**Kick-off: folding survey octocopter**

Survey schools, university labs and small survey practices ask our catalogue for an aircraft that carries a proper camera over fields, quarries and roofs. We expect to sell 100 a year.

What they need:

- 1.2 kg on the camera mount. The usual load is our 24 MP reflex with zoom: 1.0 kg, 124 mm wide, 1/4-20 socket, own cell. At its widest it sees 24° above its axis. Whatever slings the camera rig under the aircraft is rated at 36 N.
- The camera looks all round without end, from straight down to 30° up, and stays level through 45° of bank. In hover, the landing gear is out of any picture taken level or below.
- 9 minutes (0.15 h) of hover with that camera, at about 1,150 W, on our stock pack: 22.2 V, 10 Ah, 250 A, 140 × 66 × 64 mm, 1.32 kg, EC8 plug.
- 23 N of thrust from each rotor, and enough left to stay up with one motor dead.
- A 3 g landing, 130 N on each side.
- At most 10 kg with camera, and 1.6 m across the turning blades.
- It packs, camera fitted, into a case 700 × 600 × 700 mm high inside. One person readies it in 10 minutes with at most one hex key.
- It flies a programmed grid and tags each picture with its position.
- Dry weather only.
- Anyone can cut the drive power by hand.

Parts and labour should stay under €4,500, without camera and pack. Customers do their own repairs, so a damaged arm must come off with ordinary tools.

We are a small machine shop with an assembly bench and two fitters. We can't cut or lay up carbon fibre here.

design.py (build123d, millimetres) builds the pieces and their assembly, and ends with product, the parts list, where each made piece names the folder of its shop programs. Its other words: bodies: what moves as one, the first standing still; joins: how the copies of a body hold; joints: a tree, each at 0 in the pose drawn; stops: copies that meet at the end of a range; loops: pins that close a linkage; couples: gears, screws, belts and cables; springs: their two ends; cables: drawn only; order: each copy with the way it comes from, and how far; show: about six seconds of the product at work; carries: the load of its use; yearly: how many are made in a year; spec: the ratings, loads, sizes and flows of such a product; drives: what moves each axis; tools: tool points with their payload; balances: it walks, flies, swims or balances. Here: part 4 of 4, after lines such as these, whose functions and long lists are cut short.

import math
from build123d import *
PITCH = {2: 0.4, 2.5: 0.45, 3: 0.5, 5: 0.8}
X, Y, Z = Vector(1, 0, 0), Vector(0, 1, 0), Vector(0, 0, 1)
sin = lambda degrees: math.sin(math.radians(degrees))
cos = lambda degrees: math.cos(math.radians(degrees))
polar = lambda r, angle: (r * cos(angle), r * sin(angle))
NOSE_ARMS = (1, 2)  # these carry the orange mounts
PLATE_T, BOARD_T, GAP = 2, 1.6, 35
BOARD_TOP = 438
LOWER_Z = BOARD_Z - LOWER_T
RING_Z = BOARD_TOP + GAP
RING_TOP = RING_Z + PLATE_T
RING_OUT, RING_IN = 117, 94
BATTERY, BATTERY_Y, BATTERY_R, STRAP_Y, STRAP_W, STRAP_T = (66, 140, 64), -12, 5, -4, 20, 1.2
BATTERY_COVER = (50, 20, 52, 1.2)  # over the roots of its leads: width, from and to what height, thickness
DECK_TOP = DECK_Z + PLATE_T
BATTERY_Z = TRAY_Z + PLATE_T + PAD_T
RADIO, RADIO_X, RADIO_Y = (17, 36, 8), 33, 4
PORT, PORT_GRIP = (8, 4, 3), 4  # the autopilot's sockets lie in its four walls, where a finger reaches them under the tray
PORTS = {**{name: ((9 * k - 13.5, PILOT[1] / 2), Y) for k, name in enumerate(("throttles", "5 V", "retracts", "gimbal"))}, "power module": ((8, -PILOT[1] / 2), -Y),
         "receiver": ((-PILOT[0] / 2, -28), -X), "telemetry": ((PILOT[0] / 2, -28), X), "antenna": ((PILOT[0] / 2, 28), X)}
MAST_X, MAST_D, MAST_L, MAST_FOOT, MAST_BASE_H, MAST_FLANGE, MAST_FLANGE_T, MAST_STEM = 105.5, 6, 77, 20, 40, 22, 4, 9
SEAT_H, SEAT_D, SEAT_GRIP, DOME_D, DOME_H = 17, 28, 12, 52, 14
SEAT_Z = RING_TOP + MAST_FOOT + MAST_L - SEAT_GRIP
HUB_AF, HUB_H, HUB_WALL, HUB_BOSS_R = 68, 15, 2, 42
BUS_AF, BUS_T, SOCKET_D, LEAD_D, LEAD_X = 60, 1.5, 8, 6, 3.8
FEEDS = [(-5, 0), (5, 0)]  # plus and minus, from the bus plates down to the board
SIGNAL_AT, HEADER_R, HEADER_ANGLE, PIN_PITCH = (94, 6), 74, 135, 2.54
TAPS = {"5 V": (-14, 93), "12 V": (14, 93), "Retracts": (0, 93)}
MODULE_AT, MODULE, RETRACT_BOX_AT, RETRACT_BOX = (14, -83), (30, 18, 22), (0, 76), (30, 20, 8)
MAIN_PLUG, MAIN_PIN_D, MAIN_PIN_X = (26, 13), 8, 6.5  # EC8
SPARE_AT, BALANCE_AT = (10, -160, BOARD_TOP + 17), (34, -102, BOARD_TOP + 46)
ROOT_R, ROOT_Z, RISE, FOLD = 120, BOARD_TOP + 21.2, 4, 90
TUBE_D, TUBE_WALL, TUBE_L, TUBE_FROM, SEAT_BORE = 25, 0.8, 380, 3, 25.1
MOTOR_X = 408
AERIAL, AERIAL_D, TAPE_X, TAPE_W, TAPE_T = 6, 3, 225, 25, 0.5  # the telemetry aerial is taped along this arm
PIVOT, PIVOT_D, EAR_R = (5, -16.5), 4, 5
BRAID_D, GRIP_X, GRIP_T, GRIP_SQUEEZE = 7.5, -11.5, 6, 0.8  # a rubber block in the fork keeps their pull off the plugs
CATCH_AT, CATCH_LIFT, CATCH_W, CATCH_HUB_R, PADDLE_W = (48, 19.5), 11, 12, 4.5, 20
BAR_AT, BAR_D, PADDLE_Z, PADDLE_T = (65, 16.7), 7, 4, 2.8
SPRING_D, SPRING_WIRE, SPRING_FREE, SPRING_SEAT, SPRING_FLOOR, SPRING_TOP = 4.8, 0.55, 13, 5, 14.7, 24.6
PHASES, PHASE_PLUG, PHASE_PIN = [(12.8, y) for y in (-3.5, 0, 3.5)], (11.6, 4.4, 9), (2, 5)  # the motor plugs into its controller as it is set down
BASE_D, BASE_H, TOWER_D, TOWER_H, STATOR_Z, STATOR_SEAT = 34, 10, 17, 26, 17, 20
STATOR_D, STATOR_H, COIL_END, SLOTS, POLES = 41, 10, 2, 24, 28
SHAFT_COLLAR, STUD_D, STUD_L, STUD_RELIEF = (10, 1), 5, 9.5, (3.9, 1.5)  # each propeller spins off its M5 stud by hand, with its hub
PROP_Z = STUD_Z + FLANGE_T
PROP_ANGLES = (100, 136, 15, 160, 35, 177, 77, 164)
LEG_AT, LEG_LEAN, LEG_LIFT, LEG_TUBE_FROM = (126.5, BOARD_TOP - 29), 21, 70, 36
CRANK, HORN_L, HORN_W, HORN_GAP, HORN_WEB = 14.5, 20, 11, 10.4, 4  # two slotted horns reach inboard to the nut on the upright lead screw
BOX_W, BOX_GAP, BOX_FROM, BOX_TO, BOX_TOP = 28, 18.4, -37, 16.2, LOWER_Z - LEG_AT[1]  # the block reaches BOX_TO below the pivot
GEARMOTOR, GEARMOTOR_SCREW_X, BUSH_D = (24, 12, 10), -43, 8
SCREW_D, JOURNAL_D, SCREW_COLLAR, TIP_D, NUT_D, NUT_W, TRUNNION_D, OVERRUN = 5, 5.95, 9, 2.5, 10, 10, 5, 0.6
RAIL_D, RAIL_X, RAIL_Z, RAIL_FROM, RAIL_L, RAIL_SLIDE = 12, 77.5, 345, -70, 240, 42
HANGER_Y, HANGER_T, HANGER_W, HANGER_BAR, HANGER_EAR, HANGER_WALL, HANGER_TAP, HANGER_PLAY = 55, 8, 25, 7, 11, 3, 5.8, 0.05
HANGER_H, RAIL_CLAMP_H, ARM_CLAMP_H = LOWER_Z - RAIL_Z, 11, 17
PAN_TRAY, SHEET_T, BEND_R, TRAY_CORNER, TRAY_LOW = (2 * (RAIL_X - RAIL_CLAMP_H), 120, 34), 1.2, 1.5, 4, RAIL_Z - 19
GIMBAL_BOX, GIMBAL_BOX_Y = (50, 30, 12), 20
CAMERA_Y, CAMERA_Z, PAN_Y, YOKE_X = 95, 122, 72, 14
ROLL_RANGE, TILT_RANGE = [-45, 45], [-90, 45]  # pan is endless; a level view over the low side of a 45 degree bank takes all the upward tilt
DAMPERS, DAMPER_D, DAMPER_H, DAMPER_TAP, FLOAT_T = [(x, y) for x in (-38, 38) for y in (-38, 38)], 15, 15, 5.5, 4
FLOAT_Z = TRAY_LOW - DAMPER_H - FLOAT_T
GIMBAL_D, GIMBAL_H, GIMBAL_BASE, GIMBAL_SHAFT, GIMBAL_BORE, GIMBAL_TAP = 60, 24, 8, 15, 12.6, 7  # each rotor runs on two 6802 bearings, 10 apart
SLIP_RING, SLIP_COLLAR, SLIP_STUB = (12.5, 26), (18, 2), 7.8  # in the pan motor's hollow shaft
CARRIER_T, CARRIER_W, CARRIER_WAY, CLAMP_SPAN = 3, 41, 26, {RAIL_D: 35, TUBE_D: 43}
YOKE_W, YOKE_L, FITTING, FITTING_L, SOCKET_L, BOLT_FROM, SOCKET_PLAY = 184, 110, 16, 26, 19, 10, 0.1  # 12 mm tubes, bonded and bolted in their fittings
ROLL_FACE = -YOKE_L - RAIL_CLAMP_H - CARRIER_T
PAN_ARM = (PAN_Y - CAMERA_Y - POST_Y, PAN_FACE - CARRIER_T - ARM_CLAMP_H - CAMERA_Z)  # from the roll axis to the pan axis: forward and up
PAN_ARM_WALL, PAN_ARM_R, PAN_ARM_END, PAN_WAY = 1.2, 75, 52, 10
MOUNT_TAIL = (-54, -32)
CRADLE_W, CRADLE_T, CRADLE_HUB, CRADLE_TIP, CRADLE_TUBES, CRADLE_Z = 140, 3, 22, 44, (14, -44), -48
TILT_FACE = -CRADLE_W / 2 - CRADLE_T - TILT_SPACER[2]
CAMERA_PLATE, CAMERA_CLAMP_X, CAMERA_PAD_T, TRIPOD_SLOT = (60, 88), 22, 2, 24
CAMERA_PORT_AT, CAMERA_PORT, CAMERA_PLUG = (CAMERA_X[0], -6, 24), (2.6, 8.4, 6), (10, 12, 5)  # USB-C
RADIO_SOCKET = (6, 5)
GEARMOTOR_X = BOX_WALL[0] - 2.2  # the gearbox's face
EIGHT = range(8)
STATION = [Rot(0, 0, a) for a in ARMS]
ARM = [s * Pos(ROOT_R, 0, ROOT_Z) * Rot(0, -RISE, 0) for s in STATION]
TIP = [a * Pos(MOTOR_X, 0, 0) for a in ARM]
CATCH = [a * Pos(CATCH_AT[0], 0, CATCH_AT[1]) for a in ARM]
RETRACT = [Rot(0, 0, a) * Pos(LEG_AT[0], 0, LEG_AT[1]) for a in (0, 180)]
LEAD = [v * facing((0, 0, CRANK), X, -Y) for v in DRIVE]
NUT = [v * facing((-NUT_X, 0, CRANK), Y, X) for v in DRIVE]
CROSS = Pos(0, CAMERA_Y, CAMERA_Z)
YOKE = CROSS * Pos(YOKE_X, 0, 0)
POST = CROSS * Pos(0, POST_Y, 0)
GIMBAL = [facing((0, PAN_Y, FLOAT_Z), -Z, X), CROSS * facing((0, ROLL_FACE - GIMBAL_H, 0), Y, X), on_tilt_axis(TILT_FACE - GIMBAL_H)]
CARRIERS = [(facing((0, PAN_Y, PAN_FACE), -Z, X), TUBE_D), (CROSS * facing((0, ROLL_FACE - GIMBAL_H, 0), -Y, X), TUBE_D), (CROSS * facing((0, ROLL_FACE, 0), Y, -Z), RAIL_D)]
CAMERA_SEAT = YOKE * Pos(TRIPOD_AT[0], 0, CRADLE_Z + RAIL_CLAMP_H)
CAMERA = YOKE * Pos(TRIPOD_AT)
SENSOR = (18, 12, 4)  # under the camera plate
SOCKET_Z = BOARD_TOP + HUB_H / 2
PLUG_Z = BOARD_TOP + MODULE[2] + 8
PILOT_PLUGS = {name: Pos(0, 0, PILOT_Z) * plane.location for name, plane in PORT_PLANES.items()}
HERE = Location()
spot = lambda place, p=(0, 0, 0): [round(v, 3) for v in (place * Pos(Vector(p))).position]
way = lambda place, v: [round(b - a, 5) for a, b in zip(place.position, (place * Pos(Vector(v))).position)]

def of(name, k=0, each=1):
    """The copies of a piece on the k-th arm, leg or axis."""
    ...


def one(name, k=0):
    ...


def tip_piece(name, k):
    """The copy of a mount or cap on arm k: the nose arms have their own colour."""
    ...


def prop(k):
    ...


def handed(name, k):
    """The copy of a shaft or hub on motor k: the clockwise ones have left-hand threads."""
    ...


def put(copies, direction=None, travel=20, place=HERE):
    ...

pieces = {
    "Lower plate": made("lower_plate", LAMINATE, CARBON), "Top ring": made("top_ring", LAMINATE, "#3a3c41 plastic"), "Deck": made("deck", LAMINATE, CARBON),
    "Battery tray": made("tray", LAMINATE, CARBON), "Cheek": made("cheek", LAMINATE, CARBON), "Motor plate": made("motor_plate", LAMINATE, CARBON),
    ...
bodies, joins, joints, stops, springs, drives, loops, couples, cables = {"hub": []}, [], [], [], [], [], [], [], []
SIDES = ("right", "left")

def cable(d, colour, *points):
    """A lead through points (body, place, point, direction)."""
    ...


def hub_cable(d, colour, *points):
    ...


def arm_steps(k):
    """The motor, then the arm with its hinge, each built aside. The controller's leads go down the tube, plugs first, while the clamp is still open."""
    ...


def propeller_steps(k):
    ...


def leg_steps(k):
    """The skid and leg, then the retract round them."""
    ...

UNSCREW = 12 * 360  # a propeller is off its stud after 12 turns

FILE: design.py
for k in EIGHT:
    n, arm, tip, hand = k + 1, ARM[k], TIP[k], (-1) ** k
    mount, cap, shaft, prop_hub = tip_piece("Motor mount", k), tip_piece("Clamp cap", k), handed("Motor shaft", k), handed("Propeller hub", k)
    bodies[f"arm {n}"] = [*[one(p, k) for p in ("Root sleeve", "Root grommet", "Tube pin", "Arm tube", "Mount screw", "Speed controller", "Motor plate", "Phase plug", "Motor base", "Stator")], mount, cap,
                          *of("Disc springs", k, 2), *of("Friction washer", k, 2), *of("Clamp screw", k, 4), *of("Motor screw", k, 4), *of("Bearing outer ring", k, 2), *["Aerial tape-1"] * (k == AERIAL)]
    bodies[f"rotor {n}"] = [*[one(p, k) for p in ("Bell", "Bell screw", "Magnet ring", "Wave washer", "Shaft clip")], shaft, *of("Bearing inner ring", k, 2)]
    bodies[f"propeller {n}"] = [prop_hub, prop(k), one("Propeller cap", k), *of("Propeller screw", k, 2)]
    bodies[f"catch {n}"] = [one("Catch", k), one("Catch dowel", k)]
    # The controller is bedded in heat-conducting glue, and a plug is held by its contact springs: "press"
    joins += [[one("Arm tube", k), one("Root sleeve", k), "glue"], [mount, one("Arm tube", k), "clamp"], [cap, one("Arm tube", k), "clamp"], [one("Speed controller", k), mount, "glue"],
              [one("Stator", k), one("Motor base", k), "glue"], [one("Magnet ring", k), one("Bell", k), "glue"], [shaft, one("Bell", k), "press"],
              *[[ring, one("Motor base", k), "press"] for ring in of("Bearing outer ring", k, 2)],
              [one("Phase plug", k), one("Motor base", k), "glue"], [one("Phase plug", k), one("Speed controller", k), "press"],
              [one("Catch dowel", k), one("Catch", k), "press"], [one("Fork dowel", k), one("Fork", k), "press"],
              [one("Strain relief", k), one("Fork", k), "press"], [one("Root grommet", k), one("Root sleeve", k), "snap"],
              [one("Power plug", k), one("Power socket", k), "press"], [one("Signal socket", k), "Hub board-1", "solder"],
              [one("Power socket", k), "Bus plate-1", "solder"], [one("Power socket pin", k), "Bus plate-2", "solder"]]
    # With the propellers spun off, the arms fold between the skids while the aircraft stands on them.
    joints += [
        {"name": f"catch {n}", "type": "hinge", "on": "hub", "moves": f"catch {n}", "at": spot(CATCH[k]), "axis": way(arm, Y), "range": [0, CATCH_LIFT]},
        {"name": f"fold {n}", "type": "hinge", "on": "hub", "moves": f"arm {n}", "at": spot(arm, (PIVOT[0], 0, PIVOT[1])), "axis": way(arm, Y), "range": [0, FOLD],
         "after": {f"catch {n}": CATCH_LIFT, f"propeller {n}": hand * UNSCREW, **({"rails": RAIL_SLIDE} if k in NOSE_ARMS else {})}, "holds_by": [one("Catch", k), one("Root sleeve", k)]},
        {"name": f"rotor {n}", "type": "hinge", "on": f"arm {n}", "moves": f"rotor {n}", "at": spot(tip, (0, 0, STATOR_Z)), "axis": way(tip, Z)},
        {"name": f"propeller {n}", "type": "screw", "on": f"rotor {n}", "moves": f"propeller {n}", "at": spot(tip, (0, 0, PROP_Z)), "axis": way(tip, Z),
         "pitch": hand * PITCH[STUD_D], "range": sorted([0, hand * UNSCREW]), "comes_out": True}]
    stops += [{"joint": f"fold {n}", "at": at, "between": [one("Root sleeve", k), one("Fork", k)]} for at in (0, FOLD)]
    stops += [{"joint": f"catch {n}", "at": 0, "between": [one("Catch dowel", k), of("Cheek", k, 2)[0]]},
              {"joint": f"catch {n}", "at": CATCH_LIFT, "between": [one("Catch", k), one("Spring bar", k)]},
              {"joint": f"propeller {n}", "at": 0, "between": [prop_hub, shaft]}]
    springs.append({"copy": one("Catch spring", k), "from": ["hub", spot(arm, (BAR_AT[0], 0, SPRING_FLOOR))], "to": [f"catch {n}", spot(arm, (BAR_AT[0], 0, SPRING_TOP))]})
    drives.append({"joint": f"rotor {n}", "by": [one("Stator", k), one("Magnet ring", k)], "rated": 0.58, "peak": 0.9, "speed": 6300 * 6, "brake": False})
    for d, colour, y, packed in ((2.8, "red", 3, (1.5, -0.6)), (2.8, "black", 0, (-1.5, -0.6)), (1.8, "white", -3, (0, 1.5))):
        start = [("hub", STATION[k], (HUB_BOSS_R + 12, y - 1.5, SOCKET_Z), X), ("hub", STATION[k], (80, 6 + y, SOCKET_Z + 14), X)] if y >= 0 else [("hub", STATION[k], (*SIGNAL_AT, BOARD_TOP + 7), Z)]
        braided = [("hub", arm, (GRIP_X - 3, *packed), X), ("hub", arm, (GRIP_X + GRIP_T, *packed), X), (f"arm {n}", arm, (12, *packed), X), (f"arm {n}", arm, (46, *packed), X)]
        waves = [(f"arm {n}", arm, (76 + 34 * i, y, 8 * (-1) ** i), X) for i in range(8)]  # slack: the fold draws 28 mm out of the tube
        cable(d, colour, *start, *braided, *waves, (f"arm {n}", arm, (MOTOR_X - 68, y, -1.9), X), (f"arm {n}", tip, (-15, y, -1.9), X))
    cable(BRAID_D, "black", *[(body, arm, (p[0], 0, 0), X) for body, _, p, _ in braided])  # braided sleeve over all three, through the hinge
    for (x, y), colour in zip(PHASES, ("red", "yellow", "black")):
        cable(2, colour, (f"arm {n}", tip, (x, y, PLATE_T + PHASE_PLUG[2]), Z), (f"arm {n}", tip, (x, y, STATOR_Z - COIL_END), Z))

UNDER_RING = RING_Z - 4
for k, side in enumerate(SIDES):
    r, s = RETRACT[k], 1 - 2 * k
    bodies[f"{side} leg"] = [*[one(p, k) for p in ("Knuckle", "Leg tube", "Tee", "Tee screw", "Skid screw", "Skid")], *of("Skid sleeve", k, 2), *of("Skid plug", k, 2)]
    bodies[f"{side} nut"] = [one("Barrel nut", k), one("Nut magnet", k)]
    bodies[f"{side} screw"] = [one("Lead screw", k), one("Lead screw grub", k), one("Retract motor shaft", k)]
    joins += [[one("Knuckle", k), one("Leg tube", k), "glue"], [one("Tee", k), one("Leg tube", k), "clamp"], [one("Thrust bush", k), one("Retract housing", k), "press"],
              [one("Nut magnet", k), one("Barrel nut", k), "glue"], [one("End switches", k), one("Retract housing", k), "glue"],
              *[[p, one("Skid", k), "press"] for p in of("Skid sleeve", k, 2) + of("Skid plug", k, 2)]]
    joints += [{"name": f"{side} leg", "type": "hinge", "on": "hub", "moves": f"{side} leg", "at": spot(r), "axis": way(r, -Y), "range": [0, LEG_LIFT], "lifted": True},
               {"name": f"{side} nut", "type": "slide", "on": "hub", "moves": f"{side} nut", "at": spot(NUT[k]), "axis": list(-Z)},
               {"name": f"{side} screw", "type": "hinge", "on": "hub", "moves": f"{side} screw", "at": spot(LEAD[k]), "axis": list(Z)}]
    loops.append({"between": [f"{side} leg", f"{side} nut"], "type": "slot", "at": spot(NUT[k]), "axis": way(r, Y), "along": way(r, (-cos(LEG_LIFT / 2), 0, sin(LEG_LIFT / 2)))})
    couples.append({"follows": f"{side} screw", "drive": f"{side} nut", "ratio": 360 / PITCH[SCREW_D], "between": [one("Lead screw", k), one("Barrel nut", k)]})
    drives.append({"joint": f"{side} leg", "by": [one("Retract motor", k), one("Retract motor shaft", k)], "rated": 0.7, "peak": 2.5, "speed": 13, "brake": False})
    for lane, colour in ((-2, "red"), (0, "black"), (2, "grey")):  # round the inside of the ring, over the arms' leads
        ring = lambda angle: ((s * (RING_IN - 3 + lane) * cos(angle), (RING_IN - 3 + lane) * sin(angle), UNDER_RING), (s * sin(angle), -cos(angle), 0))
        run = [((s * RETRACT_BOX[0] / 2, RETRACT_BOX_AT[1] + lane, BOARD_TOP + 4), (s, 0, 0.5)), ((s * 21, RETRACT_BOX_AT[1] + 2 + lane, BOARD_TOP + 20), (s * 0.2, 0.2, 1)), *map(ring, (67, 45, 24))]
        x = s * (LEG_AT[0] - CRANK)
        if lane < 2:
            run += [((x - s * 10, 6 + 2 * lane, UNDER_RING + 1), (s, -0.7, 0)), ((x, 2 + 2 * lane, LEG_AT[1] - GEARMOTOR_X + GEARMOTOR[0]), (s * 0.5, 0, -1))]
        else:  # the end switches lie behind the right leg and ahead of the left one
            y = -s * (BOX_W / 2 + 1.2)
            run += [ring(3)] * (1 - k) + [((x - s * 2, y - s, BOARD_TOP + 16), (s * 0.3, 0, -1)), ((x, y, LOWER_Z), -Z), ((x, y + s * 0.4, LEG_AT[1] + 15), -Z)]
        hub_cable(1.6, colour, *run)

PINCH = of("Pinch screw", 0, 18)
bodies["payload"] = [*of("Rail", 0, 2), *of("Rail plug", 0, 4), *of("Rail clamp", 0, 4), *PINCH[4:8], "Payload tray-1", *of("Payload tray screw", 0, 8), "Tray grommet-1", "Gimbal controller-1",
                     *of("Damper", 0, 4), *of("Upper damper screw", 0, 4), *of("Lower damper screw", 0, 4), "Floating plate-1", "Slip ring-1", "Gimbal stator-1", *of("Gimbal stator screw", 0, 4)]
bodies["pan"] = ["Gimbal rotor-1", *of("Gimbal rotor screw", 0, 4), "Slip ring rotor-1", "Pan carrier-1", "Roll carrier-1", *of("Pan arm clamp", 0, 4), *of("Carrier screw", 0, 8), *PINCH[14:], "Pan arm-1",
                 *of("Pan arm plug", 0, 2), "Roll stop post-1", "Stop post screw-1", "Gimbal stator-2", *of("Gimbal stator screw", 1, 4)]
bodies["roll"] = ["Gimbal rotor-2", *of("Gimbal rotor screw", 1, 4), "Bar carrier-1", *of("Gimbal clamp", 0, 2), *of("Carrier screw", 2, 4), *PINCH[8:10], "Roll bar-1", *of("Yoke corner", 0, 2),
                  *of("Side tube", 0, 2), *of("Yoke bolt", 0, 6), *of("Yoke nut", 0, 6), "Tilt motor mount-1", "Tilt cable bush-1", "Tilt bearing mount-1",
                  "Bearing outer ring-17", "Gimbal stator-3", *of("Gimbal stator screw", 2, 4)]
CAMERA_UNIT = ["Camera-1", "Camera lens-1", "Camera lens glass-1", "Camera screen-1"]
bodies["camera"] = ["Gimbal rotor-3", "Tilt spacer-1", *of("Tilt rotor screw", 0, 4), "Driven cradle side-1", "Idle cradle side-1", "Tilt pin-1", "Tilt pin screw-1", "Bearing inner ring-17", "Shaft clip-9",
                    *of("Tilt stop post", 0, 2), *of("Stop post screw", 0, 3)[1:], *of("Cradle tube", 0, 2), *of("Tube insert", 0, 4), *of("Cradle screw", 0, 4), *of("Gimbal clamp", 0, 6)[2:], *PINCH[10:14],
                    "Camera plate-1", *of("Camera plate screw", 0, 8), "Camera pad-1", "Gimbal sensor-1", *CAMERA_UNIT, "Camera screw-1", "Camera plug-1"]
joints.append({"name": "rails", "type": "slide", "on": "hub", "moves": "payload", "at": [RAIL_X, HANGER_Y, RAIL_Z], "axis": list(-Y), "range": [0, RAIL_SLIDE], "holds_by": ["Hanger-2", "Rail-1"]})
stops += [{"joint": "rails", "at": at, "between": [clamp, "Hanger-2"]} for at, clamp in zip((0, RAIL_SLIDE), of("Rail clamp", 0, 2))]
for k, (name, body, parent, limits) in enumerate((("pan", "pan", "payload", {}), ("roll", "roll", "pan", {"range": ROLL_RANGE}), ("tilt", "camera", "roll", {"range": TILT_RANGE}))):
    joints.append({"name": name, "type": "hinge", "on": parent, "moves": body, "at": spot(GIMBAL[k], (0, 0, GIMBAL_H / 2)), "axis": list((Z, Y, X)[k]), **limits})
    drives.append({"joint": name, "by": [one("Gimbal stator", k), one("Gimbal rotor", k)], "rated": 0.2, "peak": 0.3, "speed": 90, "brake": False})

# The gimbal's tubes are bonded with two-part epoxy.
joins += [*[[clamp, "Pan arm-1", "clamp"] for clamp in of("Pan arm clamp", 0, 4)], *[[plug, "Pan arm-1", "press"] for plug in of("Pan arm plug", 0, 2)],
          *[[clamp, tube, "clamp"] for k, tube in enumerate(("Roll bar-1", "Cradle tube-1", "Cradle tube-2")) for clamp in of("Gimbal clamp", k, 2)],
          *[[tube, one("Yoke corner", k), "glue"] for k in range(2) for tube in ("Roll bar-1", one("Side tube", k))],
          ["Side tube-1", "Tilt motor mount-1", "glue"], ["Side tube-2", "Tilt bearing mount-1", "glue"], ["Bearing outer ring-17", "Tilt bearing mount-1", "press"],
          *[[one("Tube insert", k), one("Cradle tube", k % 2), "glue"] for k in range(4)], ["Camera pad-1", "Camera plate-1", "glue"], ["Gimbal sensor-1", "Camera plate-1", "glue"],
          ["Slip ring-1", "Floating plate-1", "glue"], ["Slip ring rotor-1", "Pan carrier-1", "glue"], ["Tray grommet-1", "Payload tray-1", "snap"], ["Tilt cable bush-1", "Tilt motor mount-1", "press"],
          ["Camera screen-1", "Camera-1", "glue"], ["Camera lens glass-1", "Camera lens-1", "glue"]]

# The radios, controllers, autopilot and antenna stand on foam tape, which peels off: "glue"; the strap closes by hook and loop: "tie"; the plugs pull out: "press"
joins += [*[[p, "Hub board-1", "solder"] for p in of("Outlet", 0, 3) + ["Signal header-1"]], ["Retract controller-1", "Hub board-1", "glue"],
          ["Battery plug-1", "Power module-1", "press"], ["Autopilot pad-1", "Deck-1", "glue"], ["Autopilot-1", "Autopilot pad-1", "glue"], ["Receiver-1", "Deck-1", "glue"],
          ["Telemetry radio-1", "Deck-1", "glue"], ["Battery pad-1", "Battery tray-1", "glue"],
          ["Battery strap-1", "Battery-1", "tie"], ["Battery strap-1", "Battery tray-1", "tie"],
          *[[p, "Autopilot-1", "press"] for p in of("Signal plug", 0, len(PORTS))], ["Camera plug-1", "Camera-1", "press"], ["Aerial tape-1", one("Arm tube", AERIAL), "glue"],
          ["Mast-1", "Mast base-1", "glue"], ["Antenna seat-1", "Mast-1", "glue"], ["Satellite antenna-1", "Antenna seat-1", "glue"], ["Gimbal controller-1", "Payload tray-1", "glue"],
          *[[one(name, k), one("Rail", k // 2), how] for name, how in (("Rail clamp", "clamp"), ("Rail plug", "press")) for k in range(4)]]


def from_pilot(port, across=0):
    """Where a lead leaves its plug on the autopilot, and which way."""
    return spot(PILOT_PLUGS[port], (across, 0, PORT_GRIP)), PORTS[port][1]


mx, my = MODULE_AT
BATTERY_REAR = BATTERY_Y - BATTERY[1] / 2 - BATTERY_COVER[3]
for s, colour, feed in ((-1, "red", FEEDS[0]), (1, "black", FEEDS[1])):
    hub_cable(LEAD_D, colour, ((-17 + 4 * s, BATTERY_REAR, BATTERY_Z + 34 + 3 * s), (0.3, -1, 0)), ((mx - 10 + 5 * s, -112, BATTERY_Z + 15 + 2 * s), (0.5, 0, -1)),
              ((mx + MAIN_PIN_X * s, my, PLUG_Z + 17), (0, 0.5, -1)))
    hub_cable(LEAD_D, colour, ((mx - 3 + s * LEAD_X, my + MODULE[1] / 2, SOCKET_Z), Y), ((s * LEAD_X, -HUB_BOSS_R, SOCKET_Z), Y), ((s * LEAD_X, -29, SOCKET_Z), Y),
              ((s * LEAD_X, -19, SOCKET_Z - s), Y))
    hub_cable(2.6, colour, ((*feed, BOARD_TOP), Z), ((*feed, SOCKET_Z - s * (SOCKET_D / 2 + BUS_T / 2)), Z))
    hub_cable(4, colour, ((mx - MODULE[0] / 2, my + 2.5 * s, BOARD_TOP + 15), -X), ((-16 - 2.5 * s, my + 2 * s, RING_Z - 4), (0, -0.25, 1)), ((-9 - 2.5 * s, -110, RING_TOP + 7), (0.3, -1, -0.2)),
              ((SPARE_AT[0], SPARE_AT[1] - MAIN_PIN_X * s, SPARE_AT[2]), (1, 0, -0.2)))
hub_cable(2.4, "red", ((-6, BATTERY_REAR, BATTERY_Z + 32), -Y), ((24, -106, BATTERY_Z + 11), (0.6, 0, -1)), ((BALANCE_AT[0], BALANCE_AT[1], BALANCE_AT[2] + 7), -Z))
hub_cable(2.5, "black", from_pilot("antenna"), ((62, 23, RING_TOP), (1, -0.3, 0.2)), ((MAST_X - 3, 6.5, RING_TOP + 26), (0.2, 0, 1)), ((MAST_X + 2, 4.5, SEAT_Z - 25), Z),
          ((MAST_X + 2.5, 6, SEAT_Z - 2), (0.1, 0.2, 1)), ((MAST_X + 7, 16, SEAT_Z + SEAT_H), (0.2, 0.5, 1)))  # up the outside of the mast
for s, port in ((-1, "receiver"), (1, "telemetry")):
    hub_cable(1.8, "black", from_pilot(port), ((s * (RADIO_X + 2), RADIO_Y - RADIO[1] / 2, DECK_TOP + RADIO[2] / 2), Y))
hub_cable(3, "grey", from_pilot("throttles"), ((-36, 60, RING_Z - 6), (-1, 0.1, -0.2)), ((*polar(HEADER_R, HEADER_ANGLE), BOARD_TOP + 9), -Z))
hub_cable(2.5, "black", from_pilot("power module"), ((mx - 4, my + MODULE[1] / 2, BOARD_TOP + 19), -Y))
hub_cable(2, "white", from_pilot("retracts"), ((7, 62, RING_Z - 9), (0, 1, -1)), ((8, RETRACT_BOX_AT[1] - 5, BOARD_TOP + RETRACT_BOX[2]), -Z))  # the legs' command
GIMBAL_TOP, GIMBAL_FRONT = TRAY_LOW + SHEET_T + GIMBAL_BOX[2], GIMBAL_BOX_Y + GIMBAL_BOX[1] / 2


def to_gimbal(d, colour, x, *points):
    """From a window of the hub to the gimbal's controller, in a bight that lets the rails slide."""
    cable(d, colour, *[("hub", HERE, p, v) for p, v in points], ("hub", HERE, (x + 8, 88, LOWER_Z - 42), -Z), ("payload", HERE, (x + 2, 66, GIMBAL_TOP + 14), (0, -1, -0.7)),
          ("payload", HERE, (x, GIMBAL_FRONT, GIMBAL_TOP - 5), -Y))


to_gimbal(2.5, "grey", 12, from_pilot("gimbal"), ((16, 57, RING_Z - 16), (0.2, 0.2, -1)), ((21, 61, LOWER_Z), -Z))  # the gimbal's command and the camera's trigger
for x, colour in ((-1.25, "red"), (1.25, "black")):  # pairs from the board's three plugs
    tap = {name: ((px + x, py, BOARD_TOP + 7), Z) for name, (px, py) in TAPS.items()}
    hub_cable(1.8, colour, from_pilot("5 V", -x), ((x - 9, 75, RING_Z - 6), (-0.2, 1, -0.3)), (tap["5 V"][0], -Z))
    hub_cable(1.8, colour, tap["Retracts"], ((x, 86, BOARD_TOP + 16), -Y), ((x, 79, BOARD_TOP + RETRACT_BOX[2]), -Z))
    to_gimbal(1.8, colour, x + 19, tap["12 V"], ((x + 25, 86, BOARD_TOP + 14), (0.7, -1, 0)), ((x + 29, 70, LOWER_Z), (0, -0.1, -1)))
AERIAL_Z, RADIO_OUT = -(TUBE_D + AERIAL_D) / 2, RADIO_X + RADIO[0] / 2 + RADIO_SOCKET[1]
cable(AERIAL_D, "white", ("hub", HERE, (RADIO_OUT, RADIO_Y, DECK_TOP + RADIO[2] / 2), X), ("hub", HERE, (70, -45, RING_Z - 7), (0, -1, 0)), ("hub", ARM[AERIAL], (-5, 24, -4), X),
      *[(f"arm {AERIAL + 1}", ARM[AERIAL], p, v) for p, v in (((75, 19, -8), (1, -0.1, 0)), ((150, 8, -12.4), (1, -0.12, -0.05)), ((TAPE_X, 0, AERIAL_Z), X), ((TAPE_X + TAPE_W, 0, AERIAL_Z), X))])
FLOAT_TOP = FLOAT_Z + FLOAT_T
cable(3, "black", *[("payload", HERE, p, v) for p, v in (((1.5, GIMBAL_FRONT, GIMBAL_TOP - 3), Y), ((1.5, PAN_Y - 14, GIMBAL_TOP), Y), ((1.5, PAN_Y, TRAY_LOW), -Z), ((1.5, PAN_Y, FLOAT_TOP + SLIP_COLLAR[1]), -Z))])
cable(2, "black", *[("payload", HERE, p, v) for p, v in (  # to the pan motor, round the floating plate's edge
    ((-2.5, GIMBAL_FRONT, GIMBAL_TOP - 3), Y), ((-2.5, PAN_Y - 14, GIMBAL_TOP), Y), ((-2.5, PAN_Y, TRAY_LOW), -Z), ((-12, PAN_Y, FLOAT_TOP + 6), -X), ((-GIMBAL_D / 2 - 2, PAN_Y, FLOAT_TOP + 6), -X),
    ((-GIMBAL_D / 2 - 10, PAN_Y, FLOAT_Z + 2.5), -Z), ((-GIMBAL_D / 2, PAN_Y, FLOAT_Z - 5), X))])
for x, lane, goes in ((0, -2, "roll"), (1.3, 1, "tilt"), (-1.3, 1, "sensor")):  # from the slip ring, inside the pan arm, to the roll motor's shaft
    reach, rise = PAN_ARM
    route = [("pan", POST, p, v) for p, v in (((x, reach - lane, rise + ARM_CLAMP_H), -Z), ((x, reach - 16, rise + lane), -Y), ((x, PAN_ARM_R, rise + lane), -Y),
                                              ((x, PAN_ARM_R - (PAN_ARM_R + lane) * cos(45), rise - PAN_ARM_R + (PAN_ARM_R + lane) * sin(45)), (0, -1, -1)),
                                              ((x, -lane, rise - PAN_ARM_R), -Z), ((x, -lane - 3, 16), -Z), ((x, TUBE_D / 2 - 1, -lane), Y))]
    if goes == "roll":
        cable(2, "black", *route[:-1], ("pan", POST, (0, TUBE_D / 2 - 2, 2), Y), ("pan", POST, (0, ARM_CLAMP_H + CARRIER_T, GIMBAL_SHAFT / 2), (0, 1, 1)))
        continue
    side, over = -YOKE_W / 2, RAIL_D / 2 + 1.2
    route += [("roll", CROSS, (x, ROLL_FACE - 6, 1), Y), ("roll", CROSS, (x - 3, ROLL_FACE + 6 + x, 8), (-0.5, 0.6, 1)), ("roll", CROSS, (-CLAMP_SPAN[RAIL_D], x - YOKE_L, HANGER_W / 2 + 1.5), -X),
              ("roll", YOKE, (side + 30, 4 + x - YOKE_L, FITTING / 2 + 2), (-1, 0.5, 0)), ("roll", YOKE, (side + x, 40 - YOKE_L, over), (-0.4, 1, 0))]
    if goes == "tilt":
        route += [("roll", YOKE, (side - 5, MOUNT_TAIL[0], FITTING / 2 + 2), (-0.3, 1, 0.1)), ("roll", YOKE, (TILT_FACE - GIMBAL_H + GIMBAL_BASE / 2, *polar(GIMBAL_D / 2, 160)), Y)]
    else:
        out = TILT_FACE - GIMBAL_H - CARRIER_T
        route += [("roll", YOKE, (out - 3, MOUNT_TAIL[0] + 2, FITTING / 2 + 1), (-0.5, 1, 0)), ("roll", YOKE, (out - 11, -12, 1), Y), ("roll", YOKE, (out, 0, 0), X),
                  ("camera", YOKE, (-CRADLE_W / 2 - CRADLE_T, 0, 0), X), ("camera", YOKE, (6 - CRADLE_W / 2, 0, -10), -Z), ("camera", YOKE, (6 - CRADLE_W / 2, 0, -27), -Z),
                  ("camera", CAMERA_SEAT, (-CAMERA_PLATE[0] / 2 - 5, -1, -2), X), ("camera", CAMERA_SEAT, (-SENSOR[0] / 2, -1, -2), X)]
    cable(2, "black", *route)
cable(2, "black", ("camera", CAMERA_SEAT, (-SENSOR[0] / 2, -3.5, -2), -X), ("camera", CAMERA_SEAT, (-CAMERA_PLATE[0] / 2 - 2, -14, -3), (-1, -1, 0)),
      ("camera", CAMERA, Vector(CAMERA_PORT_AT) - (CAMERA_PLUG[2] / 2 + 1, 0, 20), Z), ("camera", CAMERA, Vector(CAMERA_PORT_AT) - (CAMERA_PLUG[2] / 2, 0, CAMERA_PLUG[1] / 2), Z))

gimbal_motor = lambda k: [one("Gimbal stator", k), one("Gimbal rotor", k)]


def carrier_group(k, name, clamps, *more):
    place = CARRIERS[k][0]
    return {"group": name.lower(), "steps": [put(one(name)), put(clamps, Z, 10, place), put(of("Carrier screw", k, 4), -Z, 12, place), *more]}


gimbal_steps = [
    put("Pan arm-1"),
    {"group": "yoke", "steps": [
        put(gimbal_motor(1)), carrier_group(2, "Bar carrier", of("Gimbal clamp", 0, 2)), put("@bar carrier", Y, 10), put(of("Gimbal rotor screw", 1, 4), Y, 12),
        carrier_group(1, "Roll carrier", of("Pan arm clamp", 1, 2), put("Roll stop post-1", Y, 10), put("Stop post screw-1", -Y, 12)), put("@roll carrier", -Y, 40), put(of("Gimbal stator screw", 1, 4), -Y, 12),
        put("Roll bar-1", X, 130), put(PINCH[8:10], -Z, 14), put("Yoke corner-1", -X, 25), put("Yoke corner-2", X, 25), put(of("Side tube", 0, 2), Y, 25),
        {"group": "cradle", "steps": [
            put("Camera plate-1"), put(of("Gimbal clamp", 0, 6)[2:] + ["Gimbal sensor-1"], -Z, 10), put(of("Camera plate screw", 0, 8), Z, 12), put("Camera pad-1", Z, 10),
            put(of("Cradle tube", 0, 2), X, 100), put(PINCH[10:12], Y, 14), put(PINCH[12:14], -Y, 14), put(of("Tube insert", 0, 2), -X, 15), put(of("Tube insert", 1, 2), X, 15),
            {"group": "driven side", "steps": [
                put(gimbal_motor(2)), put("Tilt spacer-1", X, 10), put("Driven cradle side-1", X, 10), put(of("Tilt rotor screw", 0, 4), X, 20),
                put("Tilt motor mount-1", -X, 30), put(of("Gimbal stator screw", 2, 4), -X, 12), put("Tilt cable bush-1", -X, 10)]},
            put("@driven side", -X, 10), put(of("Cradle screw", 0, 2), -X, 14),
            {"group": "idle side", "steps": [
                put("Idle cradle side-1"), put(["Tilt pin-1", *of("Tilt stop post", 0, 2)], X, 10), put(["Tilt pin screw-1", *of("Stop post screw", 0, 3)[1:]], -X, 12),
                {"group": "tilt bearing", "steps": [put("Tilt bearing mount-1"), put(["Bearing outer ring-17", "Bearing inner ring-17"], X, 10)]},
                put("@tilt bearing", X, 15), put("Shaft clip-9", -Y, 15)]},
            put("@idle side", X, 10), put(of("Cradle screw", 1, 2), X, 14)]},
        put("@cradle", Y, 25), put(of("Yoke bolt", 0, 6), Z, 26), put(of("Yoke nut", 0, 6), -Z, 10)]},
    put("@yoke", -Z, 110), put(PINCH[16:], X, 14),
    {"group": "pan", "steps": [
        put(gimbal_motor(0)), put("Floating plate-1", Z, 10), put(of("Gimbal stator screw", 0, 4), Z, 12),
        carrier_group(0, "Pan carrier", of("Pan arm clamp", 0, 2)), put("@pan carrier", -Z, 10), put(of("Gimbal rotor screw", 0, 4), -Z, 12),
        put(["Slip ring-1", "Slip ring rotor-1"], Z, 40), put(of("Damper", 0, 4), Z, 10), put(of("Lower damper screw", 0, 4), -Z, 12)]},
    put("@pan", Y, 110), put(PINCH[14:16], X, 14), put("Pan arm plug-1", -Z, 12), put("Pan arm plug-2", Y, 12),
    {"group": "payload tray", "steps": [
        put("Payload tray-1"), *[step for k, s in enumerate((1, -1)) for step in (put(of("Rail clamp", k, 2), s * X, 10), put(of("Payload tray screw", k, 4), -s * X, 10))],
        put("Tray grommet-1", Z, 10), put("Gimbal controller-1", Z, 40)]},
    put("@payload tray", Z, 10), put(of("Upper damper screw", 0, 4), Z, 10)]
order = [
    put("Lower plate-1"),
    {"group": "board", "steps": [put("Hub board-1"), put(of("Outlet", 0, 3) + of("Signal socket", 0, 8) + ["Signal header-1"], Z, 10)]}, put("@board", Z, 10),
    put(of("Post", 0, 8) + of("Deck spacer", 0, 4), Z, 10), put(of("Lower screw", 0, 28)[16:], -Z, 14),
    {"group": "bus", "steps": [put("Bus plate-1"), *[put([one(p, k) for p in ("Power socket", "Power socket insulator", "Power socket pin")], Z, 10) for k in EIGHT], put("Bus plate-2", Z, 10)]},
    put("Power base-1", Z, 10), put("@bus", Z, 15), put("Power lid-1", Z, 15), put(of("Power hub screw", 0, 4), -Z, 30), put(of("Power hub nut", 0, 4), Z, 10),
    put(["Power module-1", "Retract controller-1"], Z, 10), put(of("Power module screw", 0, 2), -Z, 14),
    *leg_steps(0), *leg_steps(1),
    *[step for k, s in enumerate((1, -1)) for step in (put(one("Leg beam", k), -Z, 50), put(of("Leg beam screw", k, 6), s * Y, 14))],
    put(of("Hanger", 0, 4), -Z, 10), put(of("Hanger screw", 0, 8), Z, 12),
    *[step for k in EIGHT for step in arm_steps(k)],
    {"group": "ring", "steps": [put("Top ring-1"), put("Mast base-1", Z, 10), put(of("Mast screw", 0, 2), -Z, 10), put("Mast-1", Z, 30), put("Antenna seat-1", Z, 20), put("Satellite antenna-1", Z, 10)]},
    put("@ring", Z, 30), put(of("Upper screw", 0, 24), Z, 12),
    {"group": "deck", "steps": [
        put("Deck-1"), put(["Autopilot pad-1", "Receiver-1", "Telemetry radio-1"], Z, 30), put("Autopilot-1", Z, 30),
        *[put(one("Signal plug", i), Z, 10, place) for i, place in enumerate(PILOT_PLUGS.values())]]},
    put(of("Deck stud", 0, 4), Z, 12), put("@deck", Z, 30), put(of("Standoff", 0, 4), Z, 12), put("Battery tray-1", Z, 10), put(of("Standoff screw", 0, 4), Z, 12), put("Battery pad-1", Z, 10),
    {"group": "gimbal", "steps": gimbal_steps}, put("@gimbal", -Z, 40), put(of("Rail", 0, 2), Y, 200), put(PINCH[4:8], -Z, 14), put(PINCH[:2], X, 14), put(PINCH[2:4], -X, 14),
    put(of("Rail plug", 0, 4)[0::2], -Y, 12), put(of("Rail plug", 0, 4)[1::2], Y, 12),
    {"group": "camera", "steps": [put(CAMERA_UNIT), put("Camera plug-1", -X, 10)]}, put("@camera", Y, 100), put("Camera screw-1", -Z, 14),
    {"put": ["Aerial tape-1"], "in_place": "wound"}, put("Battery-1", Z, 20), {"put": ["Battery strap-1"], "in_place": "tied"},
    *[step for k in EIGHT for step in propeller_steps(k)],
    {"put": ["Battery plug-1"], "path": [[0, 0, 9], [0, -1, 7.5], [0, -30, 0]]}, put(["Battery plug-2", "Balance plug-1"], -Y, 30),
]
spin = lambda turns: {f"rotor {k + 1}": 360 * turns * (-1) ** k for k in EIGHT}
PARK, PARKED_FOLD = 80, 75  # set across the arms, the blades lap over their neighbours and let the arms fold this far; for the rest they are spun off
parked = {name: angle + PARK - drawn for (name, angle), drawn in zip(spin(16).items(), PROP_ANGLES)}

product = {
    "name": "Folding survey octocopter", "yearly": 100, "balances": True,
    "pieces": pieces, "bodies": bodies, "joins": joins, "joints": joints, "stops": stops, "springs": springs, "loops": loops, "couples": couples, "drives": drives, "cables": cables, "order": order,
    "tools": [{"on": "Camera plate-1", "at": spot(CROSS), "payload_kg": 1.2}],
    "show": [{"move": spin(2), "seconds": 0.7, "steady": True},
             {"move": {**spin(6), "right leg": LEG_LIFT, "left leg": LEG_LIFT}, "seconds": 1.3, "steady": True},
             {"move": {**spin(9), "tilt": -45, "pan": 180, "roll": 25}, "seconds": 1.2, "steady": True},
             {"move": {**spin(12), "tilt": -90, "pan": 360, "roll": -25}, "seconds": 1.2, "steady": True},
             {"move": {**parked, "right leg": 0, "left leg": 0, "tilt": 0, "roll": 0}, "seconds": 1.3, "steady": True},
             {"move": {"rails": RAIL_SLIDE, **{f"catch {k + 1}": CATCH_LIFT for k in EIGHT}}, "seconds": 0.4},
             {"move": {f"fold {k + 1}": PARKED_FOLD for k in EIGHT}, "seconds": 1}],
    "carries": [{"on": of("Rail", 0, 2), "newtons": 36}],  # the rails' rating
    # Each motor pulls 23 N at full throttle, and a 3 g landing puts 130 N on each skid.
    "spec": {"grams": 8200, "volts": 22.2, "watts": 1150, "run_hours": 0.15,
             "loads": [*[{"on": one("Motor base", k), "newtons": 23, "way": way(TIP[k], Z)} for k in (0, 1)], {"on": "Tee-1", "newtons": 130, "way": list(Z)}]},
}
